**Hand-over note: lower dishwasher rack with fold-down tines**

The customer builds 600 mm household dishwashers and wants a new lower rack that rolls out onto the open door. Their users complain that big pans don't fit between the plate tines. They need 200,000 racks a year.

**What it must hold**
- 14 dinner plates (0.6 kg) and 18 smaller dishes (0.3 kg), about 14 kg in all, standing on edge
- or 20 kg of pans spread over the floor, with no lasting bend
- a 50 N tug at the front when someone pulls it out

**Folding**
- At least five sections fold separately.
- One finger folds a section with 3 to 10 N, cold or straight after a hot wash. Until then it stays up by itself.

**What it must fit (their tub, fixed)**
- Tub 535 mm wide and 510 mm deep inside, door shut
- Ledges on both sides, in tub and door, with inner edges 504 mm apart. They take rollers with a 27 mm tread and a 36 mm flange inboard of the ledge.
- A 15 mm gap in the ledges at the door hinge
- A stop at the end of the door, just inboard of each ledge
- A water pipe up the middle of the rear wall, 50 mm wide and 8 mm proud

**Conditions**
- Alkaline water at 75 °C, 280 washes a year, ten years without rust
- Empty mass no more than 2.5 kg, because people lift it out to clean the filter

**Price**
- 9 euros ex works, assembled. They have a cheaper rival offer for a rack that doesn't fold.

**Who makes it**
A household-goods works with presswork, tube bending, moulding, plating, wire forming, welding, coating, a tool room and an assembly hall. Suppliers nearby do die casting, extrusion, rubber, springs, turned parts and stainless fabrication.

The designer's answer:

**What the floor has to be**

Two loads matter: 200 N of pans on the floor, or about 140 N of crockery on whatever carries the tines. Water must get through from below, at 75 °C.

A moulded rack would need no rust protection. But hot polypropylene has a modulus of roughly 400 MPa against steel's 205,000, so a bar as stiff as a 3.5 mm steel wire would be about 15 mm square. That blocks the spray. Stainless wire would do, but this rack needs about 1.9 kg of wire, and in stainless that would eat most of the 9 euros. So I take S355 steel wire, welded, with a fused polyamide coat 0.3 mm thick.

Five long ribs and four cross ribs make the floor, and their ends turn up as wall posts. If the nine share the pans evenly, each carries 22 N over at most 481 mm: 22 × 481 / 8 = 1,320 N mm. On 3.5 mm wire (section modulus 4.2 mm³) that is 314 MPa, under the 355 MPa yield. With 3 mm wire it would be about 500 MPa, so 3.5 mm it is.

Rails close the walls: 4 mm at front and rear, 3 mm along the sides, and 5 mm for the top front one. The handle settles the front sizes. Its bar stands 54.5 mm above the top rail, which leaves 49 mm for fingers. A 50 N tug at one end of the grip can put all 50 N on one leg, and the leg pries on the rails: 50 × 93.5 / 39 = 120 N on the top one. The right leg lands between two posts 124 mm apart, and the rail bends with 260 MPa. At 4 mm it would be 508 MPa and stay bent. The third rail takes 120 − 50 = 70 N the other way, and 4 mm is enough there, with 296 MPa. The handle is 5 mm wire too: its leg bends with 50 × 54.5 / 12.3 = 222 MPa, where 4 mm would see about 430. I weld the handle behind the rails, so that the tug presses it onto the top rail.

**Rows that go down**

Plates stand between tines that lean 16 degrees. Tines welded to a common wire, a spine, can turn together. Four spines across the rack give four folding sections, one too few, so I split the two rear ones at x = 58.5 mm. That makes six rows. The front pair has a 25 mm pitch and 16 gaps; the rear pair has a 17.8 mm pitch and 22 gaps.

The front rows fold rearward and the rear rows forward, through 86 degrees. The second and third spines are 143 mm apart. The plate tines reach 74 mm from their spine and the saucer tines 66 mm, so the folded tips lie 2 to 3 mm apart. That fixes the tine lengths at 80 and 65 mm. The long ribs run high under the spines to carry them, and dip 8.5 mm between the front ones: a 210 mm plate hangs 11 mm below the spines' tops and would otherwise touch.

**Holding a row up with no torsion spring**

A steel torsion spring on each row would hold well, but it adds six parts with crevices that trap alkaline water, and it rubs through the coat. Instead, the outer end of each spine is bent up into an arm, and the arm lies in an acetal latch on the side wall, between a fixed stop and a nose on a sprung finger. Acetal bears the hot water and springs well. The finger is 2.2 mm thick and gives way by 2.2 mm about 18 mm above its root: 1.5 × 2.2 × 2.2 / 18² gives a strain near 2%, which is modest.

I aim for 350 N mm, or about 5 N on a front row's soft cap, some 70 mm above the spine. All of it passes through the foot of the capped tine. One weld there I expect to start yielding near 370 N mm, and the stiffest latches ask for 7.4 × 70 = 520. So the capped tine has a second foot: a stay of the same 2.8 mm wire, welded to the spine about 11 mm farther out and to the back of the tine 20 mm up. Two welds bear 2 × 370 = 740 N mm if they share evenly. But if the stay takes two thirds of the load, its weld sees about 350, so sample welds must first prove the 370.

The latch stands on a side rail by three stiff forks, and a hook 4.6 mm deep over the rail above keeps it from tipping. Only a small barbed jaw snaps, and it carries no dishes. Farther in, the spines turn in acetal clips that snap onto a long rib and hook under a cross rib. The spine's throat in a clip is the easier one, so a row can be pulled out while the clip stays.

**Crossing the hinge gap**

With four wheels, the rack drops whenever a pair meets the 15 mm gap. With eight, at y = -152, -57, 128 and 224 mm, any one pair can hang free and an evenly spread load still lies between the others. The side walls step in by 14.5 mm at the bottom, so the wheels run underneath them and the basket keeps its width.

Each wheel post is 4 mm wire with its foot bent out as the axle. If only four wheels carry the full rack, each takes 54 N at about 16 mm from the post: 54 × 16 / 6.3 = 137 MPa. An acetal bushing slides over the axle and snaps to the post, and a polypropylene wheel snaps onto the bushing with 0.3 mm of play. The front bushings have a hollow nose to meet the door's stops. At the rear, two soft buffers stand 3.2 mm behind the rails, and the rear rails jog in by 8 mm around the pipe.

**Making 200,000**

Wire comes off the coil straightened, and is cut and bent on programmed benders. Most bends have a centre-line radius of 1.5 diameters, so each wire size needs one tool, and the 4 mm wire a second one for the 10 mm bends of the rear rails. Cross-wire resistance welding needs wires that cross and touch, with ends that run past the weld. The tines' tips are upset to a 4 mm ball. One tine serves both leans, since the jig just turns it round.

The basket and rows are coated after welding, apart from each other, because none of the moulded parts survives the oven. Each weldment hangs by a small pin, and a soft cap later seals the pin's bare tip. Cut ends are chamfered by 0.6 mm so that the coat covers them. Latches, clips, bushings, wheels, caps and buffers are injection moulded, with draft and with seats sized for coated wire. Nothing is bought finished: we buy wire, powder and granulate. The cycle times for this volume still have to be worked out.

Assembly runs like this: weld the floor, then side rails and wheel posts, rear rails, front rails and handle. Weld the tines to the spines, then the stays to both. Coat. Press on the caps, snap on the clips, and swing each latch from the upper rail onto the lower. Add buffers, bushings and wheels. Last, slide each row into its latch with the far end raised and press it into its clips.

**Check against the brief**

- **Tub:** met, but for the stops. The rack is 525 mm wide over wheels and latches with their play, in 535, and 499 mm deep, in 510. Wheels and pipe fit as given. The customer must confirm that the stops reach the noses, 5 to 13 mm inboard of the ledges.
- **Plates and dishes:** met in number, 16 and 22 for 14 and 18. But stood across the two front rows, a plate over about 205 mm can touch a leg of the handle, one over about 208 mm a post of the front wall, and one over about 214 mm leans on its rails. The customer must give the plates' size; past 205 mm the front spines have to move back.
- **20 kg of pans:** to be proof-loaded. The calculation gives 314 MPa if evenly shared, and the middle ribs may take more than their share. The floor is springy: one rib would sag 4 mm with clamped ends and 21 mm with free ones, and the lowest clip is only 12 mm above the ledges. Clearance to the spray arm must be measured under load. With the rows down, pans rest on the folded tines, so these need the same proof load.
- **14 kg of crockery:** to be tested. The middle rib carries four clips and is the one to watch. Alone, it would bend under half the plates' 41 N on the second spine with 20 × 153.5 × 319.5 / 473 / 4.2 = 494 MPa. How the ribs share this load and the pans must be worked out, and the rib thickened if need be.
- **50 N tug:** to be tested, with the pull at one end of the grip. By calculation the handle bears it, and so do the rails, with 260 MPa in the top one and 296 MPa in the third, as long as the posts behind them stand firm. But those are 3.5 mm wire. The nearest, by the left leg, gets 120 × 59.5 / 72 = 99 N at the top rail, and alone it would bend with 99 × 39 / 4.2 = 919 MPa, and more lower down, far past yield. The other posts and the side walls share that load, but I haven't worked out how much they take. Before release I must, and thicken the posts if they pass 355 MPa.
- **Sections:** met, six for five.
- **Finger force:** not shown cold. I estimate 3.7 to 7.4 N over the tolerances at 70 mm, but up to 520 / 55 = 9.5 N at the middle of a rear cap. Missed straight after a hot wash, when it falls to about 2.5 N, at worst 1.9, though the row should still stay up: its own weight asks for less than 3 N mm. A stiffer finger wouldn't cure that: heat halves the force and the tolerances double it, a spread of 4, where 3 to 10 N allows 3.3. So before release a stainless leaf spring, clear of the coat, must give most of the finger's force, which then falls little with heat. The model doesn't have it yet: the spring's thickness, its seat in the latch and a thinner finger to go with it still have to be worked out, and the force tested cold and hot.
- **Hinge gap:** met for a spread load. Loaded only at the front, the front wheels dip 2.3 mm into the gap.
- **Mass:** met, about 2.1 kg of 2.5: 1.9 kg of wire, the rest coat and mouldings.
- **Hot water and ten years without rust:** to be tested. Apart from the pins' caps, the coat is the only seal.
- **Price:** not costed, and must be before release. Plain steel wire, shared bend tools, one tine for both leans, and no screws serve it; the 5 mm wire's own bend tool and the six stays add to it, and the latches' six leaf springs will too.

Two more points are open. A tine without a cap hangs on a single weld, which about 6 N sideways at the tip may start to twist; forcing a blocked row by it may break it from about 9 N, and by the capped tine from about 13 N. Unless the sample welds prove stronger, each tine needs a second foot. And the handle makes the rack 225 mm tall. The brief gives no ceiling, so the customer must check the upper rack. Lowering it costs finger room.

design.py (build123d, millimetres) builds the pieces and their assembly, and ends with product, the parts list, where each made piece names the folder of its shop programs. Its other words: bodies: what moves as one, the first standing still; joins: how the copies of a body hold; joints: a tree, each at 0 in the pose drawn; stops: copies that meet at the end of a range; followers: pushed along until they touch; rolls: how it runs on the floor; order: each copy with the way it comes from, and how far; show: about six seconds of the product at work; along: threaded on before the wire is fixed; part_of: the larger machine; limbs: a latch, tab or flap that bends as part of its piece; carries: the load of its use; yearly: how many are made in a year; spec: the ratings, loads, sizes and flows of such a product. Part 1 of 2:

FILE: design.py
"""Lower dishwasher rack: a welded wire basket on eight wheels, with six folding rows of tines."""
from functools import cache
from math import cos, degrees, hypot, radians, sin, sqrt, tan

from build123d import *


THIN, RIB, THICK, HEAVY, TINE, PIN = 3.0, 3.5, 4.0, 5.0, 2.8, 2.0
BEND = 1.5  # centre-line radius, in wire diameters
CORNER = 10  # radius of the rear rails' bends
END_CHAMFER = 0.6  # lets the coat cover a cut end
COAT = 0.3  # fused polyamide, 0.25 to 0.4 thick; the mouldings leave room for it
SEAT = COAT + 0.05  # room a side on bare wire where a moulding rests on it
SPRUNG = COAT / 2  # the same where a sprung jaw presses on the coat
RUN = COAT + 0.2  # the same where a wire turns, or slips between stiff faces
FLOAT = COAT + 1  # the same where welding sets the wire's place
SPINE_BARB, POST_BARB, RIB_BARB = 0.5, 0.9, 1  # over the coat: a spine lets go before its clip leaves the ribs
DRAFT = 0.7
SINK = 0.28  # crossed wires sink about 0.5 into each other as they are welded; less is drawn

# Side walls: x of the posts' outer faces above and below the step, and the heights of the step
WALL_X, STEP_X = 257, 242.5
POST_TOP, STEP_TOP, STEP_FOOT = 192, 65.5, 52
TOP_RAIL_Z, DIP_Z, MID_RAIL_Z, LOW_RAIL_Z, STEP_RAIL_Z = 187, 174, 129.5, 74, 46.5
SIDE_X, STEP_RAIL_X = WALL_X + THIN / 2 - SINK, STEP_X + THIN / 2 - SINK
SIDE_FRONT, LOW_RAIL_FRONT, SIDE_REAR = -172, -178, 243

# Front and rear walls
FRONT_Y, FRONT_X, SLANT_Y, RETURN_Y = -242, 221, -175, -147
FRONT_RAILS = [(167.5, 187), (150.5, 170), (128.5, 120), (93.5, 87)]  # height at the front and at the side
REAR_Y, REAR_RETURN_Y, JOG, JOG_X = 246, 216, 8, (31, 45)
REAR_RAILS_Z = (189.5, 158, 143.5, 88)
RAIL_X = WALL_X + THICK / 2 - SINK
HANDLE_X, HANDLE_FOOT, HANDLE_TOP = 72.5, 123, 222
WELD = (RIB + THICK) / 2 - SINK  # between the centres of a rib and a rail

# Floor. The long ribs run high under the spines and low between them
RIB_X = (-191, -85, -13, 111, 187)
HIGH, LOW = 32.5, 24
SPINE_Z = 40
FRONT_POST_TOP, REAR_POST_TOP, KNEE_Z = 171, 195, 44
ROW_Y = (-180, -85, 58, 156)
REACH, SHORT_REACH = 28, 10  # from a spine to the post or cross rib that locates its mouldings
CROSS_Y = (-36, ROW_Y[2] - REACH)
RAMP_Y, STEP_Y = (-66, -40), (43, 33)  # top and foot of the long ribs' slopes down to these two
FRONT_CROSS_Y, REAR_CROSS_Y = ROW_Y[0] - SHORT_REACH, ROW_Y[3] + REACH
WHEEL_Y = (ROW_Y[0] + REACH, ROW_Y[1] + REACH, ROW_Y[3] - REACH, 224)

# Folding rows
ARM_X, ARM_ANGLE, ARM_RADIUS = 230.5, 51, 35  # the latch arm's plane, and its first leg from upright
ARM_KNEE = (ARM_RADIUS * sin(radians(ARM_ANGLE)), ARM_RADIUS * cos(radians(ARM_ANGLE)))
ARM_OUT, CORNER_ARM_OUT, ARM_RISE = 16, 5, 17  # its second leg, from the knee
FIRST_TIP = (-2, ARM_KNEE[0], 66)  # the arm's tip: outward, back and up; short, to fold clear of the second arm
SECOND_TIP, REAR_TIP = (12, ARM_KNEE[0], 76), (17, 35, 68)
FOLD = 86  # the tines lie flat over the floor
LEAN = 16
PLATE_PITCH, SAUCER_PITCH, LEVER_X = 25, 17.8, 200
SPINE_END, ROW_SPLIT = 229, 58.5  # where the front spines end, and where the rear ones meet
PLATE_TINE, PLATE_LEVER, SAUCER_TINE, SAUCER_LEVER = 80, 77, 65, 62  # lengths above the knee
PLATE_KNEE, PLATE_TAIL, SAUCER_KNEE, SAUCER_FOOT = -3, (-9, -6), 4, 7
BEAD = 4  # the ball on a tine's tip
STAY_Z, STAY_ENDS = 20, (-3.5, 24)  # where a capped tine's stay crosses it, above the spine; and the stay's ends, along it
CAP_D, CAP_L, CAP_TOP = 8, 24, 2.5
PIN_X, PIN_L, PIN_OUT = 219.5, 14, 10  # the pin that a weldment hangs by while it is coated
PIN_CAP_D, PIN_CAP_L, PIN_CAP_TOP, PIN_BARE = 4.2, 8.5, 1.2, 4.5  # seals the pin's bare tip
GRIP = 0.1  # the soft caps and buffers are this much under the bare wire

# Latch, about the spine's axis in the arm's plane: x outward, y toward the upright arm
SHELL = 2
SHELL_FACE = [(2.3, 15), (18.5, 29)]  # foot and top of its slope, in x and z
LATCH_Y, LATCH_END, LATCH_FOOT = (-33.5, 25.3), 31, -7.5
CORNER_LATCH_Y, CORNER_CUT_Y = ROW_Y[0] - LOW_RAIL_FRONT, SHORT_REACH - 3  # its deck ends with the low rail, and its shell clears the corner post
FOLD_STOP = [(2.5, 0), (9.5, 0), (9.5, 1.8), (4.3, 1.8), (4.3, 8), (2.5, 8)]  # along and under the folded arm
# The detent: the upright arm lies between a stop, the stop's lip and a nose on a sprung finger
ARM_R = THIN / 2 + COAT
STOP_RADII, STOP_W = (29.5, 32.3), 5
LIP_X, LIP_L, LIP_FLARE = -4.6, 5, (3.5, 1.9)  # its inner face, its length past the arm, and its lead-in
FINGER_Y, FINGER_Z, FINGER_T, ROOT_T, SLIT = (13, 21.8), (-1.5, 26), 2.2, 3, 1.3
NOSE_RADII, NOSE_CREST, NOSE_FLANK, NOSE_RAMP = (25.5, 27.7), -0.4, 45, 25  # x of its crest, and its slopes
LUG_X, SHELF_Z, TAB_END = (-7.6, -4.6), -5, (-14, -7.5)
PAWL_ANGLE, PAWL_L, PAWL_T = -105, 14, 1.3  # shuts the bearing in which the spine turns
CHEEK = [(-4.8, 4.6), (-3.6, 4.6), (-THIN / 2, 6.6), (-THIN / 2, 10), (-4.8, 10)]  # in x and y: presses on the coated arm and leads it under the lip
# The latch stands on the step rail by three forks; the low rail floats in a deep hook, which keeps the latch from tipping
RAIL_AT = (SIDE_X - ARM_X, LOW_RAIL_Z - SPINE_Z)
STEP_AT = (STEP_RAIL_X - ARM_X, STEP_RAIL_Z - SPINE_Z)
FORK_Y, FORK_T, FORK_Z = (-23.5, 3, FINGER_Y[1] + SLIT), 1.8, (1.2, 20)
JAW_Y, JAW_Z, JAW_T, BARB = (-19, -9), STEP_AT[1] - THIN / 2 - SPRUNG, 1.8, 1.1  # snaps behind the step rail
HOOK_Y, CORNER_HOOK_Y, HOOK_DEPTH = (-13, 17), (-20, -6.5), 4.6  # it reaches past the rail's centre
DECK_Z, HOOK_X = RAIL_AT[1] + THIN / 2 + FLOAT, RAIL_AT[0] + THIN / 2 + RUN

# Clips, about the long rib's axis under the spine: y toward the cross rib
CLIP_W, CLIP_WAIST, CLIP_T, CLIP_LEG, CLIP_JAW = 9.4, 6.4, 1.8, 2.2, 1.35
CLIP_Z, CLIP_SPINE_Z = RIB / 2 + SEAT, SPINE_Z - HIGH
ARCH_Z, ARCH_W, GRIP_Y, GRIP_L = (6, 8.5), 8.8, 10.5, 7  # the arch from which the long rib's jaws hang, and their middle and length
ARCH_L = GRIP_L + 2 * (1 + CLIP_T)
# Each clip: y of its cross rib, y of its jaws, and top and foot of its slope
CLIPS = {"short_clip": (SHORT_REACH, -GRIP_Y, ()),  # its jaws lie behind the spine
         "ramp_clip": (CROSS_Y[0] - ROW_Y[1], GRIP_Y, [y - ROW_Y[1] for y in RAMP_Y]),
         "step_clip": (REACH, GRIP_Y, [ROW_Y[2] - y for y in STEP_Y]),
         "long_clip": (REACH, GRIP_Y, ())}

# Wheel and bushing, about the axle where it leaves the post: x outward
AXLE_Z, AXLE_L = 18, 19  # the flange stands on a flat floor; in the tub the tread runs on a ledge
JOURNAL_D, WHEEL_PLAY = 9, 0.3
COLLAR_X, HUB_X, WHEEL_END = (6, 7.5), (7.8, 17.8), 21.5
TREAD_D, FLANGE_T, FLANGE_R = 27, 2, 0.6
COLLAR_R, JAW_W, JAW_H, JAW_TOP = 7, 7.7, 6, 17
SPLIT_X, SPLIT_Y, TONGUE_H, WHEEL_BARB = 10, (2.2, 3.3), 4.4, 0.6  # two barbed tongues keep the wheel on
SKID = [(-THICK / 2 - RUN, -14.5), (-6, -14.5), (-22, -9.5), (-24, -4), (-5, 13), (-THICK / 2 - SPRUNG, 13)]  # in y and z
SKID_X, SKID_WALL = (-1.3, 6.9), 2
POST_X = STEP_X - THICK / 2

# Buffers: soft spoked loops on the turned-in ends of the low side rails
BUFFER_X, BUFFER_D, BUFFER_W, BUFFER_L, BUFFER_HUB = 245, 23, 5, 8.5, 7.5
BUFFER_Y = REAR_Y + THICK / 2 + 3.5 - BUFFER_D / 2  # set back to stand out behind the rear rails and meet the tub first


def both_sides(half):
    """A path from its right half."""
    return half + [(-x, y, z) for x, y, z in reversed(half)]


def slant_x(y):
    """Where the front rails' slanted corners lie."""
    return FRONT_X + (RAIL_X - FRONT_X) * (y - FRONT_Y) / (SLANT_Y - FRONT_Y)


def long_rib_path(rear):
    front = FRONT_Y + WELD
    post = [(front, FRONT_POST_TOP), (front, 126), (front - 7, 117.5), (front - 7, 106.5), (front, 98), (front, KNEE_Z)]
    floor = [(-220, HIGH), (-165, HIGH), (-148, LOW), (-102, LOW), (-92, HIGH), (RAMP_Y[0], HIGH), (RAMP_Y[1], LOW),
             (STEP_Y[1], LOW), (STEP_Y[0], HIGH), (66, HIGH), (104, LOW), (124, LOW), (143, HIGH), (rear - KNEE_Z + HIGH, HIGH)]
    return [(0, y, z) for y, z in post + floor + [(rear, KNEE_Z), (rear, REAR_POST_TOP)]]


def post_path(d):
    return [(WALL_X - d / 2, 0, POST_TOP), (WALL_X - d / 2, 0, STEP_TOP), (STEP_X - d / 2, 0, STEP_FOOT)]


def front_rail_path(level):
    z, side_z = FRONT_RAILS[level]
    if level == 1:  # this rail ends just past the corner post
        y = FRONT_CROSS_Y + 8
        return both_sides([(slant_x(y), y, z + (side_z - z) * (y - FRONT_Y) / (SLANT_Y - FRONT_Y)), (FRONT_X, FRONT_Y, z)])
    out = 0 if level else (HEAVY - THICK) / 2  # the heavier top rail lies on the same posts
    return both_sides([(RAIL_X + out, RETURN_Y, side_z), (RAIL_X + out, SLANT_Y, side_z), (FRONT_X + out, FRONT_Y - out, z)])


def spine_path(end, side, back, out, tip):
    """The spine from its free end, then the latch arm: up and back, outward over the latch, and up."""
    arm = [(0, 0, 0), (0, *ARM_KNEE), (out, ARM_KNEE[0], ARM_KNEE[1] + ARM_RISE), tip]
    return [(end, 0, 0)] + [(side * (ARM_X + x), back * y, z) for x, y, z in arm]


def tine_path(length, foot, angle):
    """From the foot through the knee, which is the origin, up the z axis."""
    return [(foot * sin(radians(angle)), 0, -foot * cos(radians(angle))), (0, 0, 0), (0, 0, length)]


UP = {side: Vector(side * sin(radians(LEAN)), 0, cos(radians(LEAN))) for side in (-1, 1)}
TAIL = Vector(0, *PLATE_TAIL)
TAIL_ANGLE = TAIL.get_angle(-UP[1])
FOOT_X = STEP_X - RIB / 2
CORNER_POST_X = slant_x(FRONT_CROSS_Y) - WELD * hypot(1, (RAIL_X - FRONT_X) / (SLANT_Y - FRONT_Y))

# Each wire: its diameter, its bend radius and the corners of its centre line
WIRES = {name: (d, CORNER if name == "rear_rail" else BEND * d, path) for name, d, path in [
    ("long_rib", RIB, long_rib_path(REAR_Y - WELD)),
    ("middle_rib", RIB, long_rib_path(REAR_Y - JOG - WELD)),
    ("cross_rib", RIB, both_sides(post_path(RIB) + [(FOOT_X, 0, 34), (217, 0, LOW - RIB + SINK)])),
    ("rear_cross_rib", RIB, both_sides(post_path(RIB) + [(FOOT_X, 0, HIGH - RIB + SINK)])),
    ("front_cross_rib", RIB, both_sides([(CORNER_POST_X, 0, 184), (CORNER_POST_X, 0, 59), (FOOT_X, 0, 50), (FOOT_X, 0, HIGH - RIB + SINK)])),
    ("wheel_post", THICK, post_path(THICK) + [(POST_X, 0, AXLE_Z), (POST_X + AXLE_L, 0, AXLE_Z)]),
    ("top_side_rail", THIN, [(0, SIDE_FRONT, DIP_Z), (0, -143, DIP_Z), (0, -131, TOP_RAIL_Z), (0, 202, TOP_RAIL_Z), (0, 214, DIP_Z), (0, SIDE_REAR, DIP_Z)]),
    ("middle_side_rail", THIN, [(0, SIDE_FRONT, 0), (0, SIDE_REAR, 0)]),
    ("low_side_rail", THIN, [(SIDE_X, LOW_RAIL_FRONT, 0), (SIDE_X, BUFFER_Y, 0), (BUFFER_X + SHELL, BUFFER_Y, 0)]),
    ("step_rail", THIN, [(0, ROW_Y[0] - LATCH_Y[1] - 2, 0), (0, BUFFER_Y, 0)]),
    ("top_front_rail", HEAVY, front_rail_path(0)),
    ("second_front_rail", THICK, front_rail_path(1)),
    ("third_front_rail", THICK, front_rail_path(2)),
    ("low_front_rail", THICK, front_rail_path(3)),
    ("rear_rail", THICK, both_sides([(RAIL_X, REAR_RETURN_Y, 0), (RAIL_X, REAR_Y, 0), (JOG_X[1], REAR_Y, 0), (JOG_X[0], REAR_Y - JOG, 0)])),
    ("handle", HEAVY, both_sides([(HANDLE_X, 0, HANDLE_FOOT), (HANDLE_X, 0, HANDLE_TOP)])),
    ("hanger_pin", PIN, [(0, 0, PIN_OUT - PIN_L), (0, 0, PIN_OUT)]),
    ("first_spine", THIN, spine_path(SPINE_END, -1, -1, CORNER_ARM_OUT, FIRST_TIP)),
    ("second_spine", THIN, spine_path(SPINE_END, -1, -1, ARM_OUT, SECOND_TIP)),
    ("left_spine", THIN, spine_path(ROW_SPLIT - 2, -1, 1, ARM_OUT, REAR_TIP)),
    ("right_spine", THIN, spine_path(ROW_SPLIT + 2, 1, 1, ARM_OUT, REAR_TIP)),
    ("plate_tine", TINE, tine_path(PLATE_TINE, TAIL.length, TAIL_ANGLE)),
    ("plate_lever", TINE, tine_path(PLATE_LEVER, TAIL.length, TAIL_ANGLE)),
    ("saucer_tine", TINE, tine_path(SAUCER_TINE, SAUCER_FOOT, LEAN)),
    ("saucer_lever", TINE, tine_path(SAUCER_LEVER, SAUCER_FOOT, LEAN)),
    ("lever_stay", TINE, [(0, 0, STAY_ENDS[0]), (0, 0, STAY_ENDS[1])]),
]}
BEADED = ("plate_tine", "saucer_tine")


def bent(name):
    d, radius, path = WIRES[name]
    with BuildPart() as wire:
        with BuildLine() as centre:
            FilletPolyline(path, radius=radius) if len(path) > 2 else Line(path)
        with BuildSketch(Plane(path[0], z_dir=Vector(path[1]) - Vector(path[0]))):
            Circle(d / 2)
        sweep(path=centre.wire())
        chamfer(wire.faces().filter_by(GeomType.PLANE).edges(), END_CHAMFER)
        if name in BEADED:
            split(bisect_by=Plane.XY.offset(path[-1][2] - BEAD / 2), keep=Keep.BOTTOM)
            with Locations(Vector(path[-1]) - (0, 0, BEAD / 2)):
                Sphere(BEAD / 2)
    return wire.part


def make_long_rib(): return bent("long_rib")
def make_middle_rib(): return bent("middle_rib")
def make_cross_rib(): return bent("cross_rib")
def make_rear_cross_rib(): return bent("rear_cross_rib")
def make_front_cross_rib(): return bent("front_cross_rib")
def make_wheel_post(): return bent("wheel_post")
def make_top_side_rail(): return bent("top_side_rail")
def make_middle_side_rail(): return bent("middle_side_rail")
def make_low_side_rail(): return bent("low_side_rail")
def make_step_rail(): return bent("step_rail")
def make_top_front_rail(): return bent("top_front_rail")
def make_second_front_rail(): return bent("second_front_rail")
def make_third_front_rail(): return bent("third_front_rail")
def make_low_front_rail(): return bent("low_front_rail")
def make_rear_rail(): return bent("rear_rail")
def make_handle(): return bent("handle")
def make_hanger_pin(): return bent("hanger_pin")
def make_first_spine(): return bent("first_spine")
def make_second_spine(): return bent("second_spine")
def make_left_spine(): return bent("left_spine")
def make_right_spine(): return bent("right_spine")
def make_plate_tine(): return bent("plate_tine")
def make_plate_lever(): return bent("plate_lever")
def make_saucer_tine(): return bent("saucer_tine")
def make_saucer_lever(): return bent("saucer_lever")
def make_lever_stay(): return bent("lever_stay")


def prism(plane, outline, length, taper=0.0, both=False):
    """A polygon on a plane, drawn out along the plane's normal (or against it, if length is negative)."""
    with BuildPart(mode=Mode.PRIVATE) as body:
        with BuildSketch(plane):
            Polygon(outline, align=None)
        extrude(amount=abs(length), dir=plane.z_dir * (1 if length > 0 else -1), taper=taper, both=both)
    return body.part


def rect(u, v):
    return [(u[0], v[0]), (u[1], v[0]), (u[1], v[1]), (u[0], v[1])]


def keyhole(d, barbs, depth, way=1):
    """A snap seat for a wire: from its root past the barbs to the lead-in, which opens along `way`."""
    seat, throat = d / 2 + SPRUNG, d / 2 + COAT - barbs
    barb = sqrt((d / 2 + SEAT)**2 - throat**2)
    half = [(seat + depth * tan(radians(DRAFT)), -depth), (seat, barb), (throat, barb), (throat, barb + 0.6), (seat + 0.5, barb + 2.8)]
    return [(u, way * v) for u, v in half + [(-u, v) for u, v in reversed(half)]]


def beside_arm(angle, radius, aside):
    """A point in the latch's y and z: along the arm at that angle from upright, and aside toward the fold."""
    a = radians(angle)
    return radius * sin(a) - aside * cos(a), radius * cos(a) + aside * sin(a)


def along_arm(radii, aside, x):
    """A drafted blade from x outward, between two radii and two places aside from the upright arm."""
    return prism(Plane.YZ.offset(x), [beside_arm(ARM_ANGLE, r, a) for r, a in rect(radii, aside)], 25, -DRAFT)


def across_arm(outline):
    """A section across the upright arm, as aside and x, drawn out along the arm."""
    return prism(Plane((0, 0, 0), x_dir=(0, *beside_arm(ARM_ANGLE, 0, 1)), z_dir=(0, *beside_arm(ARM_ANGLE, 1, 0))), outline, ARM_RADIUS)


@cache
def behind(depth):
    """All that lies outward of the latch's shell face, moved outward by depth. The lower wall leans by the draft."""
    with BuildPart(mode=Mode.PRIVATE) as body:
        with BuildSketch(Plane.XZ) as side:
            Polygon([(SHELL_FACE[0][0] - (SHELL_FACE[0][1] + 60) * tan(radians(DRAFT)), -60), *SHELL_FACE, (SHELL_FACE[1][0], 90), (90, 90), (90, -60)], align=None)
            fillet([v for v in side.vertices() if 0 < v.Y < 40], 8)
            if depth:
                offset(amount=-depth, kind=Kind.INTERSECTION)
        extrude(amount=70, both=True)
    return body.part


def latch_windows(hook_y):
    """The windows through which the mould forms the hook and the barb."""
    return (prism(Plane.YZ.offset(HOOK_X), rect(hook_y, (DECK_Z - HOOK_DEPTH - 0.2, DECK_Z)), -16, -DRAFT),
            prism(Plane.YZ.offset(STEP_AT[0] + THIN / 2 + SEAT), rect(JAW_Y, (JAW_Z, JAW_Z + 2)), -14, -DRAFT))

def latch(end_y, hook_y, arm_out):
    wall_x, upper_x = SHELL_FACE[0][0], SHELL_FACE[1][0] + SHELL
    top, start_y, seat, rest = DECK_Z + SHELL + 0.2, LATCH_Y[0], THIN / 2 + RUN, THIN / 2 + SEAT
    outline = [(start_y, 9), (FORK_Y[0] - 1.5, FORK_Z[0]), (TAB_END[0] - 3, FORK_Z[0]), (TAB_END[0] - 1, LATCH_FOOT), (25, LATCH_FOOT), (LATCH_END, 0), (LATCH_END, 17)]
    outline += [(28.5, 27), (end_y, 33)] if end_y > FINGER_Y[1] else [(28, 21), (FINGER_Y[1], 21), (FINGER_Y[1], 12), (CORNER_CUT_Y, 12), (CORNER_CUT_Y, 29)]
    inside, deck, back = Plane.YZ.offset(-THIN / 2), Plane.YZ.offset(upper_x), Plane.YZ.offset(wall_x + SHELL - 0.5)
    with BuildPart() as body:
        # shell, with a rim at the folded end
        for shape, proud in ((outline + [(end_y, top), (start_y, top)], 0), (rect((start_y, start_y + 1.8), (9, 24)), 2)):
            add(prism(inside, shape, 25, -DRAFT) & behind(-proud))
        # stops for the upright and the folded arm
        tip, lip = LIP_L + LIP_FLARE[0], -ARM_R - 0.1
        pocket = [(-rest + 0.4, 30), (-rest, lip), (LIP_L, lip), (tip, lip - LIP_FLARE[1]), (20, lip - LIP_FLARE[1]), (20, 30)]
        add(along_arm(STOP_RADII, (-rest - STOP_W, tip), LIP_X) - across_arm(pocket))
        block = [beside_arm(-FOLD, ARM_KNEE[1] + r, rest - ARM_KNEE[0] + a) for r, a in FOLD_STOP]
        add(prism(Plane.YZ.offset(arm_out / 5), block, upper_x - arm_out / 5, -DRAFT))
        # shelf with its tab
        shelf = [(23, SHELF_Z), (-5, SHELF_Z), TAB_END]
        add(prism(Plane.YZ.offset(LUG_X[0]), shelf + [(y, z - SHELL) for y, z in shelf[::-1]], 13, -DRAFT))
        # a rib under the finger's root carries the stop's load to the bearing
        add(prism(inside, rect((FINGER_Y[0] - 2, 28), (FINGER_Z[0] - 1.9, FINGER_Z[0] - 0.1)), 7, -DRAFT))
        add(behind(SHELL), mode=Mode.SUBTRACT)
        # the finger on its thickened root, and its nose, whose flank presses on the coated arm
        flank = [((THIN / 2 + SPRUNG - x * cos(radians(NOSE_FLANK))) / sin(radians(NOSE_FLANK)), x) for x in (wall_x, NOSE_CREST)]
        crest = flank[1][0] + 0.8
        ramp = [(crest, NOSE_CREST), (crest + (wall_x - NOSE_CREST) / tan(radians(NOSE_RAMP)), wall_x)]
        nose = along_arm(NOSE_RADII, (flank[0][0], ramp[1][0]), NOSE_CREST - 0.5) & across_arm([(-9, wall_x), *flank, *ramp, (20, wall_x), (20, 30), (-9, 30)])
        add((prism(inside, rect((FORK_Y[1], 25), (LATCH_FOOT, FINGER_Z[0])), 25) & behind(0)) - behind(ROOT_T))
        add((prism(inside, rect(FINGER_Y, FINGER_Z), 25) & behind(0)) + nose - behind(FINGER_T))
        # curved drain slot, and the slit that frees the finger
        with BuildSketch(Plane.YZ.offset(1)) as slots:
            with BuildLine(mode=Mode.PRIVATE) as arc:
                CenterArc((0, 0), 25, 78, 34)
            SlotArc(arc.wire(), 2.4)
            Polygon(rect((FINGER_Y[0] - SLIT, FINGER_Y[1] + SLIT), (FINGER_Z[0], FINGER_Z[1] + SLIT)), align=None)
            Polygon(rect(FINGER_Y, FINGER_Z), align=None, mode=Mode.SUBTRACT)
            fillet(slots.vertices().group_by(Axis.Y)[0], 0.6)
        extrude(amount=24, mode=Mode.SUBTRACT)
        # on the shelf: the open bearing in which the spine turns, the pawl behind the spine, and the cheek
        bearing = [(-0.7, SHELF_Z - 1), (6.5, SHELF_Z - 1), (6.5, 2), (3.5, seat + 3), (-2.2, seat + 3), (-2.2, seat + 0.8), (-1.2, seat), (seat, seat), (seat, -rest), (-0.7, -rest)]
        pawl = [beside_arm(PAWL_ANGLE, r, a) for r, a in rect((seat, PAWL_L), (-PAWL_T / 2, PAWL_T / 2))]
        for shape in (bearing, pawl, rect((TAB_END[0] + 0.1, TAB_END[0] + 1.9), (TAB_END[1] - 0.3, -3))):
            add(prism(Plane.YZ.offset(LUG_X[0]), shape, LUG_X[1] - LUG_X[0]))
        add(prism(Plane.XY.offset(SHELF_Z), CHEEK, 14, DRAFT))
        # deck over the low rail: the hook between two slits, two ribs in front of the rail, and a flared notch for the post
        add(prism(deck, rect((start_y, end_y), (DECK_Z - 0.1, top)), HOOK_X + SHELL - upper_x, DRAFT))
        hook = [(0, 0.5), (0, 0.8 - HOOK_DEPTH), (0.8, -HOOK_DEPTH), (SHELL - 0.2, -HOOK_DEPTH), (SHELL, 0.5)]
        add(prism(Plane.XZ.offset(-hook_y[0] - 0.5), [(HOOK_X + x, DECK_Z + z) for x, z in hook], hook_y[0] - hook_y[1] + 1))
        for y in (FORK_Y[0], hook_y[1] + SLIT + 0.5):
            add(prism(deck, rect((y, y + 1.5), (DECK_Z - HOOK_DEPTH, DECK_Z + 0.5)), RAIL_AT[0] - seat - upper_x, DRAFT))
        post_x, half = WALL_X - ARM_X - THICK / 2, THICK / 2 + RUN
        notch = [(post_x - THICK / 2 - FLOAT, half), (post_x + 1, half), (post_x + 3, half + 1), (40, half + 1)]
        cuts = [[(x, y - REACH) for x, y in notch] + [(x, -y - REACH) for x, y in notch[::-1]], rect((post_x + 2.5, 40), (start_y - 1, -REACH))]
        for shape in cuts + [rect((post_x + 2, 40), (y, y + SLIT)) for y in (hook_y[0] - SLIT, hook_y[1])]:
            add(prism(Plane.XY.offset(DECK_Z - 1), shape, 5), mode=Mode.SUBTRACT)
        # at the step rail: forks with flared mouths, and the sprung jaw
        mouth = [(9, -15), (-9, -15), (2, -4.5), (2, -3), (0.6, -seat), (-rest, -seat), (-rest, rest), (1.8, rest), (3.4, 3), (3.4, 5), (-2, 14), (9, 14)]
        mouth = prism(Plane.XZ, [(STEP_AT[0] + x, STEP_AT[1] + z) for x, z in mouth], 40, both=True)
        for y in FORK_Y:
            add((prism(back, rect((y, y + FORK_T), (FORK_Z[0] if y < 0 else LATCH_FOOT + 1, FORK_Z[1])), 14, DRAFT) & behind(SHELL / 2)) - mouth)
        barb_x = STEP_AT[0] + rest
        add(prism(back, rect(JAW_Y, (JAW_Z - JAW_T - 0.1, JAW_Z + 0.1)), barb_x + 2.6 - back.origin.X, DRAFT))
        barb = [(0, -0.5), (0, BARB), (0.5, BARB), (2.6, -0.5)]
        add(prism(Plane.XZ.offset(-JAW_Y[0] - 0.5), [(barb_x + x, JAW_Z + z) for x, z in barb], JAW_Y[0] - JAW_Y[1] + 1))
        add(latch_windows(hook_y), mode=Mode.SUBTRACT)
    return body.part


@cache
def make_right_latch():
    return latch(LATCH_Y[1], HOOK_Y, ARM_OUT)


def make_left_latch():
    return mirror(make_right_latch(), Plane.YZ)


def make_corner_latch():
    return latch(CORNER_LATCH_Y, CORNER_HOOK_Y, CORNER_ARM_OUT)


def clip_underside(name):
    """The clip's back follows the long rib, and clears the bends of its slope if there is one."""
    reach, jaw_y, slope = CLIPS[name]
    foot = CLIP_Z - (HIGH - LOW if slope else 0)
    knees = [(slope[0] + 3, CLIP_Z), (slope[1] + 2.2, foot)] if slope else []
    return [(min(-CLIP_W / 2, jaw_y - ARCH_L / 2), CLIP_Z), *knees, (reach + CLIP_Z + CLIP_LEG + 1, foot)]


def clip_hollows(name):
    """The snap seats for the spine, the long rib and the cross rib, each open through the clip's back, and the room under the arch."""
    reach, jaw_y, _ = CLIPS[name]
    cross = Plane.YZ.shift_origin((0, reach, clip_underside(name)[-1][1] - CLIP_Z - RIB + SINK))
    return (prism(Plane.YZ.shift_origin((0, 0, CLIP_SPINE_Z)), keyhole(THIN, SPINE_BARB, CLIP_SPINE_Z - CLIP_Z + 0.5), CLIP_Z, both=True),
            prism(Plane.XZ.offset(-jaw_y), keyhole(RIB, RIB_BARB, ARCH_Z[1] + 0.5, -1), GRIP_L / 2, both=True),
            *[prism(cross.offset(side * (CLIP_W / 2 - CLIP_LEG)), keyhole(RIB, RIB_BARB, 14, -1), side * 5) for side in (-1, 1)],
            prism(Plane.XY.offset(CLIP_Z), rect((-CLIP_W, CLIP_W), (jaw_y - GRIP_L / 2 - 1, jaw_y + GRIP_L / 2 + 1)), ARCH_Z[0] - CLIP_Z))


def clip(name):
    (reach, jaw_y, _), under, top = CLIPS[name], clip_underside(name), CLIP_Z + CLIP_T
    back = [(y + (0.7 if 0 < k < len(under) - 1 else 0), z + CLIP_T) for k, (y, z) in enumerate(under)]
    *seats, arch = clip_hollows(name)
    edge, grip = CLIP_W / 2, ARCH_W / 2 - 0.2
    with BuildPart() as body:
        # legs that hook under the cross rib; and the back
        for x in (-edge, edge - CLIP_LEG):
            legs = rect((x, x + CLIP_LEG), (reach - CLIP_Z - CLIP_LEG, reach + CLIP_Z + CLIP_LEG))
            add(prism(Plane.XY.offset(top), legs, under[-1][1] - CLIP_Z - top - RIB - 3.9, DRAFT))
        add(prism(Plane.YZ, back + [(back[-1][0], 20), (back[0][0], 20)], CLIP_W, both=True), mode=Mode.SUBTRACT)
        add(prism(Plane.YZ, under + back[::-1], edge, both=True))
        # for the spine: barbed jaws between two stiff cradles, which take the plates' sideways push
        seat, wide = THIN / 2 + RUN, THIN / 2 + SPRUNG + CLIP_JAW + 0.1
        add(prism(Plane.XY.offset(top), rect((-CLIP_Z, CLIP_Z), (-wide, wide)), CLIP_SPINE_Z + 3.3 - top, DRAFT))
        cradle = prism(Plane.YZ.shift_origin((0, 0, CLIP_SPINE_Z)), [(-seat, -THIN / 2 - SEAT), (seat, -THIN / 2 - SEAT), (seat + 0.1, 3), (-seat - 0.1, 3)], CLIP_W, both=True)
        for x in (-edge, CLIP_Z + 1):
            add(prism(Plane.XY.offset(top), rect((x, x + edge - CLIP_Z - 1), (-edge, edge)), CLIP_SPINE_Z + 1.5 - top, DRAFT) - cradle)
        # arch, and the jaws for the long rib that hang from it
        add(prism(Plane.XY.offset(top), rect((-ARCH_W / 2, ARCH_W / 2), (jaw_y - ARCH_L / 2, jaw_y + ARCH_L / 2)), ARCH_Z[1] - top, DRAFT))
        add(arch, mode=Mode.SUBTRACT)
        # waist, past which the tines fold
        way, start = (1 if jaw_y > 0 else -1), abs(jaw_y) + GRIP_L / 2
        end = max(reach - CLIP_Z - CLIP_LEG - 0.5, start + 8)
        waist = [(edge + 0.3, start - 0.5), (CLIP_WAIST / 2, start + 3), (CLIP_WAIST / 2, end - 2), (edge + 0.3, end)]
        for side in (-1, 1):
            add(prism(Plane.XY.offset(-8), [(side * x, way * y) for x, y in waist], 18, -DRAFT), mode=Mode.SUBTRACT)
        add(prism(Plane.XY.offset(ARCH_Z[0]), rect((-grip, grip), (jaw_y - GRIP_L / 2, jaw_y + GRIP_L / 2)), -ARCH_Z[0] - 4.4, DRAFT))
        add(seats, mode=Mode.SUBTRACT)
        if reach > SHORT_REACH:  # drain slot
            with BuildSketch(Plane.XY.offset(top)):
                with Locations((0, (reach + jaw_y + ARCH_L / 2 - 2.5) / 2)):
                    SlotOverall(6.5, 2.4, rotation=90)
            extrude(amount=-15, mode=Mode.SUBTRACT)
    return body.part


def make_short_clip(): return clip("short_clip")
def make_ramp_clip(): return clip("ramp_clip")
def make_step_clip(): return clip("step_clip")
def make_long_clip(): return clip("long_clip")


def bushing_bore():
    bore = THICK / 2 + RUN
    with BuildPart(mode=Mode.PRIVATE) as pin:
        with BuildSketch():
            Polygon((COLLAR_X[0] - 0.3, 0), (COLLAR_X[0] - 0.3, bore), (WHEEL_END, bore + 0.15), (WHEEL_END, 0), align=None)
        revolve(axis=Axis.X)
    return pin.part


def collar_side():
    """The collar and its arm in x and z, with their draft."""
    (x0, x1), slope = COLLAR_X, tan(radians(DRAFT))
    return [(x0 + COLLAR_R * slope, -COLLAR_R), (x1 - COLLAR_R * slope, -COLLAR_R), (x1, 0), (x1 - JAW_TOP * slope, JAW_TOP), (x0 - JAW_TOP * slope, JAW_TOP)]


@cache
def make_bushing():
    r, barb_x = JOURNAL_D / 2, HUB_X[1] + 0.3
    with BuildPart() as body:
        # collar, and the arm that rises beside the post
        with BuildSketch(Plane.YZ):
            Circle(COLLAR_R)
            Polygon((-JAW_W / 2 - 0.3, 0), (JAW_W / 2 + 0.3, 0), (JAW_W / 2, JAW_TOP), (-JAW_W / 2, JAW_TOP), align=None)
        extrude(amount=10)
        add(prism(Plane.XZ, collar_side(), 10, both=True), mode=Mode.INTERSECT)
        # journal: two prongs that bear on the axle, and between them two barbed tongues
        tip = WHEEL_END - 0.5
        with BuildSketch():
            Polygon((COLLAR_X[0] + 0.5, 0), (COLLAR_X[0] + 0.5, r), (tip - 1, r), (tip, r - 0.3), (tip, 0), align=None)
        revolve(axis=Axis.X)
        with BuildSketch(mode=Mode.PRIVATE) as barb:
            Polygon((barb_x, r - 0.5), (barb_x, r + WHEEL_BARB), (barb_x + 0.6, r + WHEEL_BARB), (tip, r - 0.3), (tip, r - 0.5), align=None)
        add(revolve(barb.sketch, axis=Axis.X, mode=Mode.PRIVATE) & prism(Plane.XY, rect((SPLIT_X, WHEEL_END), (-6, 6)), TONGUE_H / 2, both=True))
        for side in (-1, 1):
            slot = [(SPLIT_Y[0], 6), (6, 6), (6, TONGUE_H / 2), (SPLIT_Y[1], TONGUE_H / 2)]
            add(prism(Plane.YZ.offset(SPLIT_X), [(side * y, z) for y, z in slot + [(y, -z) for y, z in slot[::-1]]], 15), mode=Mode.SUBTRACT)
        # jaws that snap on the post, and a rib that bears on it
        with BuildSketch(Plane((0, 0, JAW_TOP - JAW_H), x_dir=(0, 1, 0), z_dir=(0, 0, 1))):
            Polygon(rect((-JAW_W / 2, JAW_W / 2), (-COLLAR_X[0], 3.5)), align=None)
            Polygon(keyhole(THICK, POST_BARB, COLLAR_X[0] - 0.5), align=None, mode=Mode.SUBTRACT)
            Polygon(rect((-0.6, 0.6), (-COLLAR_X[0], -THICK / 2 - SEAT)), align=None)
        extrude(amount=JAW_H, taper=DRAFT)
        add(bushing_bore(), mode=Mode.SUBTRACT)
    return body.part


def skid_hollow():
    with BuildPart(mode=Mode.PRIVATE) as pocket:
        with BuildSketch(Plane.YZ.offset(SKID_X[1] - SKID_WALL)):
            Polygon(SKID, align=None)
            offset(amount=-SKID_WALL, kind=Kind.INTERSECTION)
        extrude(amount=10, dir=(-1, 0, 0), taper=-DRAFT)
    return pocket.part


def make_right_front_bushing():
    """A bushing with a hollow nose, which stops the rack at the end of the door. Its sole rises like a ski; its back bears on the post."""
    (x0, x1), slope = SKID_X, tan(radians(DRAFT))
    side = [(x0 + 15 * slope, -15), (x1 - 15 * slope, -15), (x1, 0), (x1 - 15 * slope, 15), (x0 + 15 * slope, 15), (x0, 0)]
    with BuildPart() as body:
        add(make_bushing())
        add(prism(Plane.XY, rect((-9, x0), (-9, 0)), 20), mode=Mode.SUBTRACT)  # the nose stiffens this jaw, so only the other has a barb
        add(prism(Plane.YZ, SKID, 10, both=True) & prism(Plane.XZ, side, 30, both=True))
        add([skid_hollow(), bushing_bore()], mode=Mode.SUBTRACT)
    return body.part


def make_left_front_bushing():
    return mirror(make_right_front_bushing(), Plane.XZ)


def make_wheel():
    bore, tread, (x0, x1) = (JOURNAL_D + WHEEL_PLAY) / 2, TREAD_D / 2, HUB_X
    with BuildPart() as wheel:
        with BuildSketch() as section:
            Polygon((x0, bore + 0.7), (x0, bore + 1.9), (x1 - 2, bore + 2), (x1 - 2, tread - 2.4), (x0, tread - 2), (x0, AXLE_Z), (x0 + FLANGE_T, AXLE_Z), (x0 + FLANGE_T + 0.2, tread),
                    (WHEEL_END, tread - 0.6), (WHEEL_END, tread - 3), (x1, tread - 3.2), (x1, bore), (x0 + 1, bore + 0.09), align=None)
            fillet([v for v in section.vertices() if v.X == WHEEL_END and v.Y > tread - 1 or v.Y == tread], 1)
            fillet([v for v in section.vertices() if v.Y == AXLE_Z], FLANGE_R)
        revolve(axis=Axis.X)
    return wheel.part


def socket(wire, depth):
    """The bore for a coated wire's end, down from the origin: four flats grip it, the corners let the air out, and a cone leads it in."""
    flats, coated = wire - GRIP, wire + 2 * COAT
    with BuildPart(mode=Mode.PRIVATE) as pin:
        with BuildSketch():
            RectangleRounded(flats, flats, 0.25)
        extrude(amount=-depth)
        with Locations((0, 0, -depth)):
            Cone(coated / 2 + 0.5, flats / 2 - 0.1, 2, align=(Align.CENTER, Align.CENTER, Align.MIN))
    return pin.part


def cap(d, length, top, bore):
    """A blind sleeve for a wire's end, which is the origin."""
    with BuildPart() as sleeve:
        with BuildSketch(Plane.XZ) as section:
            Polygon(bore + [(d / 2, top - length), (d / 2 - length * tan(radians(DRAFT)), top), (0, top)], align=None)
            fillet(section.vertices().group_by(Axis.Y)[-1].sort_by(Axis.X)[-1], d / 10)
        revolve()
    return sleeve.part


def make_cap():
    return cap(CAP_D, CAP_L, CAP_TOP, [(0, CAP_TOP - CAP_L)]) - socket(TINE, CAP_L - CAP_TOP)


def make_pin_cap():
    """Tight on the pin's bare tip; its wider mouth laps the coat."""
    tight, wide, mouth = (PIN - GRIP) / 2, (PIN - GRIP) / 2 + COAT, PIN_CAP_TOP - PIN_CAP_L
    return cap(PIN_CAP_D, PIN_CAP_L, PIN_CAP_TOP, [(0, 0), (tight, 0), (tight, 1 - PIN_BARE), (wide, -PIN_BARE), (wide, mouth + 0.8), (wide + 0.25, mouth)])


def make_buffer():
    with BuildPart() as buffer:
        with BuildSketch():
            Polygon((0, BUFFER_D / 2 - 2.4), (0, BUFFER_D / 2), (BUFFER_W, BUFFER_D / 2 - 0.3), (BUFFER_W, BUFFER_D / 2 - 2.3), align=None)
            Polygon((0, 0), (0, BUFFER_HUB / 2), (BUFFER_L, BUFFER_HUB / 2 - 0.15), (BUFFER_L, 0), align=None)
        revolve(axis=Axis.X)
        with BuildSketch(Plane.YZ):
            with PolarLocations(BUFFER_D / 4 + 0.5, 3):
                Rectangle(BUFFER_D / 3, SHELL)
        extrude(amount=BUFFER_W, taper=DRAFT)
        add(Pos(SHELL, 0, 0) * Rot(0, -90, 0) * socket(THIN, BUFFER_L - SHELL), mode=Mode.SUBTRACT)
    return buffer.part


# The six rows: spine, latch, y, the side of the arm, the way that it folds along y, and its clips
ROWS = [("First spine-1", "Corner latch-1", ROW_Y[0], -1, 1, ("Short clip-1", "Short clip-2")),
        ("Second spine-1", "Right latch-1", ROW_Y[1], -1, 1, ("Ramp clip-1", "Ramp clip-2")),
        ("Left spine-1", "Left latch-1", ROW_Y[2], -1, -1, ("Step clip-1",)),
        ("Left spine-2", "Left latch-2", ROW_Y[3], -1, -1, ("Long clip-1",)),
        ("Right spine-1", "Right latch-2", ROW_Y[2], 1, -1, ("Step clip-2",)),
        ("Right spine-2", "Right latch-3", ROW_Y[3], 1, -1, ("Long clip-2",))]
PLATE_X = [(PLATE_PITCH * k - LEVER_X, -1 if k < 11 else 1) for k in range(1, 17)]  # with the way that each leans
SAUCER_LEFT_X = [ROW_SPLIT - SAUCER_PITCH * (k + 0.5) for k in range(14)]
SAUCER_RIGHT_X = [ROW_SPLIT + SAUCER_PITCH * (k + 0.5) for k in range(7)]
SIDES = (-1, 1)


def tine_at(x, y, side):
    """A tine is welded to the back of its spine, and leans to that side."""
    plate = y < 0
    foot, knee = (TAIL, PLATE_KNEE) if plate else (Vector(0, 0, -1), SAUCER_KNEE)
    return Plane((x, y + (THIN + TINE) / 2 - SINK, SPINE_Z + knee), x_dir=foot - UP[side] * foot.dot(UP[side]), z_dir=UP[side]).location


def stay_at(y, side):
    """A capped tine's second foot: welded to the back of the spine farther out, it leans in behind the tine."""
    slope = tan(radians(LEAN))
    x = LEVER_X + (2 * STAY_Z - (PLATE_KNEE if y < 0 else SAUCER_KNEE)) * slope
    return Plane((side * x, y + (THIN + TINE - SINK) / 2, SPINE_Z), z_dir=(-side * slope, (TINE - SINK) / STAY_Z, 1)).location  # half the sink, as the slant brings the wires closer


def on_side(side, x, y, z):
    return Pos(side * x, y, z) * Rot(0, 0, 90 - 90 * side)


LEVERS = [tine_at(side * LEVER_X, y, side) for _, _, y, side, _, _ in ROWS]
STAYS = [stay_at(y, side) for _, _, y, side, _, _ in ROWS]
PINS = [Pos(side * PIN_X, y + (THIN + PIN) / 2 - SINK, SPINE_Z) * Rot(180, 0, 0) for _, _, y, side, _, _ in ROWS]

PINS += [Pos(RIB_X[2], REAR_Y - JOG - WELD + (RIB + PIN) / 2 - SINK, 111.5) * Rot(0, 90, 0)]  # the basket's own hanger
AXLES = [(side, y) for y in WHEEL_Y for side in SIDES]

if __name__ == "__main__":
    long_rib, cross_rib, wheel_post, rear_rail = make_long_rib(), make_cross_rib(), make_wheel_post(), make_rear_rail()

    top_side_rail, middle_side_rail, low_side_rail, step_rail = make_top_side_rail(), make_middle_side_rail(), make_low_side_rail(), make_step_rail()
    left_spine, right_spine, hanger_pin = make_left_spine(), make_right_spine(), make_hanger_pin()
    plate_tine, plate_lever, saucer_tine, saucer_lever = make_plate_tine(), make_plate_lever(), make_saucer_tine(), make_saucer_lever()
    lever_stay = make_lever_stay()
    left_latch, right_latch = make_left_latch(), make_right_latch()
    short_clip, ramp_clip, step_clip, long_clip = make_short_clip(), make_ramp_clip(), make_step_clip(), make_long_clip()
    bushing, wheel, lever_cap, pin_cap, buffer = make_bushing(), make_wheel(), make_cap(), make_pin_cap(), make_buffer()
    assembly = Compound(children=[
        *[Pos(RIB_X[k], 0, 0) * long_rib for k in (0, 1, 3, 4)],  # Long rib
        Pos(RIB_X[2], 0, 0) * make_middle_rib(),  # Middle rib-1
        *[Pos(0, y, 0) * cross_rib for y in CROSS_Y],  # Cross rib
        Pos(0, FRONT_CROSS_Y, 0) * make_front_cross_rib(),  # Front cross rib-1
        Pos(0, REAR_CROSS_Y, 0) * make_rear_cross_rib(),  # Rear cross rib-1
        *[on_side(side, 0, y, 0) * wheel_post for side, y in AXLES],  # Wheel post
        *[Pos(side * SIDE_X, 0, 0) * top_side_rail for side in SIDES],  # Top side rail
        *[Pos(side * SIDE_X, 0, MID_RAIL_Z) * middle_side_rail for side in SIDES],  # Middle side rail
        *[Pos(0, 0, LOW_RAIL_Z) * Rot(0, 90 - 90 * side, 0) * low_side_rail for side in SIDES],  # Low side rail
        *[Pos(side * STEP_RAIL_X, 0, STEP_RAIL_Z) * step_rail for side in SIDES],  # Step rail
        make_top_front_rail(),  # Top front rail-1
        make_second_front_rail(),  # Second front rail-1
        make_third_front_rail(),  # Third front rail-1
        make_low_front_rail(),  # Low front rail-1
        *[Pos(0, 0, z) * rear_rail for z in REAR_RAILS_Z],  # Rear rail
        Pos(0, FRONT_Y + (THICK + HEAVY) / 2 - SINK, 0) * make_handle(),  # Handle-1
        Pos(0, ROW_Y[0], SPINE_Z) * make_first_spine(),  # First spine-1
        Pos(0, ROW_Y[1], SPINE_Z) * make_second_spine(),  # Second spine-1
        *[Pos(0, y, SPINE_Z) * left_spine for y in ROW_Y[2:]],  # Left spine
        *[Pos(0, y, SPINE_Z) * right_spine for y in ROW_Y[2:]],  # Right spine
        *[tine_at(x, y, side) * plate_tine for y in ROW_Y[:2] for x, side in PLATE_X],  # Plate tine
        *[tine_at(x, y, side) * saucer_tine for side, row in zip(SIDES, (SAUCER_LEFT_X, SAUCER_RIGHT_X)) for y in ROW_Y[2:] for x in row],  # Saucer tine
        *[place * plate_lever for place in LEVERS[:2]],  # Plate lever
        *[place * saucer_lever for place in LEVERS[2:]],  # Saucer lever
        *[place * lever_stay for place in STAYS],  # Lever stay
        *[place * Pos(0, 0, PLATE_LEVER if k < 2 else SAUCER_LEVER) * lever_cap for k, place in enumerate(LEVERS)],  # Cap
        *[place * hanger_pin for place in PINS],  # Hanger pin
        *[place * Pos(0, 0, PIN_OUT) * pin_cap for place in PINS],  # Pin cap
        on_side(-1, ARM_X, ROW_Y[0], SPINE_Z) * make_corner_latch(),  # Corner latch-1
        *[on_side(side, ARM_X, y, SPINE_Z) * right_latch for side, y in zip((-1, 1, 1), ROW_Y[1:])],  # Right latch
        *[Pos(-ARM_X, y, SPINE_Z) * left_latch for y in ROW_Y[2:]],  # Left latch
        *[Pos(RIB_X[k], ROW_Y[0], HIGH) * Rot(0, 0, 180) * short_clip for k in (2, 4)],  # Short clip
        *[Pos(RIB_X[k], ROW_Y[1], HIGH) * ramp_clip for k in (2, 4)],  # Ramp clip
        *[Pos(RIB_X[k], ROW_Y[2], HIGH) * Rot(0, 0, 180) * step_clip for k in (2, 3)],  # Step clip
        *[Pos(RIB_X[k], ROW_Y[3], HIGH) * long_clip for k in (2, 3)],  # Long clip
        on_side(-1, POST_X, WHEEL_Y[0], AXLE_Z) * make_left_front_bushing(),  # Left front bushing-1
        on_side(1, POST_X, WHEEL_Y[0], AXLE_Z) * make_right_front_bushing(),  # Right front bushing-1
        *[on_side(side, POST_X, y, AXLE_Z) * bushing for side, y in AXLES[2:]],  # Bushing
        *[on_side(side, POST_X, y, AXLE_Z) * wheel for side, y in AXLES],  # Wheel
        *[on_side(side, BUFFER_X, BUFFER_Y, LOW_RAIL_Z) * buffer for side in SIDES],  # Buffer
    ])


def copies(piece, count, first=1):
    return [f"{piece}-{k}" for k in range(first, first + count)]


LONG_RIBS = copies("Long rib", 2) + ["Middle rib-1"] + copies("Long rib", 2, 3)
CROSS_RIBS = ["Front cross rib-1", *copies("Cross rib", 2), "Rear cross rib-1"]
FRONTS, REARS = [f"{level} front rail-1" for level in ("Top", "Second", "Third", "Low")], copies("Rear rail", 4)
POSTS, WHEELS, BUSHINGS = copies("Wheel post", 8), copies("Wheel", 8), ["Left front bushing-1", "Right front bushing-1"] + copies("Bushing", 6)
SIDE_RAILS = [[f"{rail} rail-{k}" for rail in ("Step", "Low side", "Middle side", "Top side")] for k in (1, 2)]
TINES = [copies("Plate tine", 16) + ["Plate lever-1"], copies("Plate tine", 16, 17) + ["Plate lever-2"],
         copies("Saucer tine", 14) + ["Saucer lever-1"], copies("Saucer tine", 14, 15) + ["Saucer lever-2"],
         copies("Saucer tine", 7, 29) + ["Saucer lever-3"], copies("Saucer tine", 7, 36) + ["Saucer lever-4"]]
CLIP_COPIES = [name for row in ROWS for name in row[5]]

# All welds are cross-wire resistance welds
welds = [(rib, other) for rib in LONG_RIBS for other in CROSS_RIBS + FRONTS + REARS]
welds += [(rail, "Front cross rib-1") for rail in FRONTS] + [(rail, "Handle-1") for rail in FRONTS[:3]] + [("Hanger pin-7", "Middle rib-1")]
joins = [["Pin cap-7", "Hanger pin-7", "press"]]
for k, rails in enumerate(SIDE_RAILS):
    welds += [(rail, post) for rail in rails for post in CROSS_RIBS[1:] + POSTS[k::2]] + [(rails[0], CROSS_RIBS[0])]
    welds += [(FRONTS[level], POSTS[k]) for level in (0, 2, 3)] + [(rail, POSTS[6 + k]) for rail in REARS]
    joins += [[f"Buffer-{k + 1}", rails[1], "press"]]
joins += [[name, post, "snap"] for name, post in zip(BUSHINGS, POSTS)]
joins += [[name, LONG_RIBS[k], "snap"] for name, k in zip(CLIP_COPIES, (2, 4, 2, 4, 2, 2, 3, 3))]
joins += [[name, CROSS_RIBS[k], "snap"] for name, k in zip(CLIP_COPIES, (0, 0, 1, 1, 2, 3, 2, 3))]

bodies, joints, stops, limbs, followers, row_steps = {"basket": []}, [], [], [], [], []
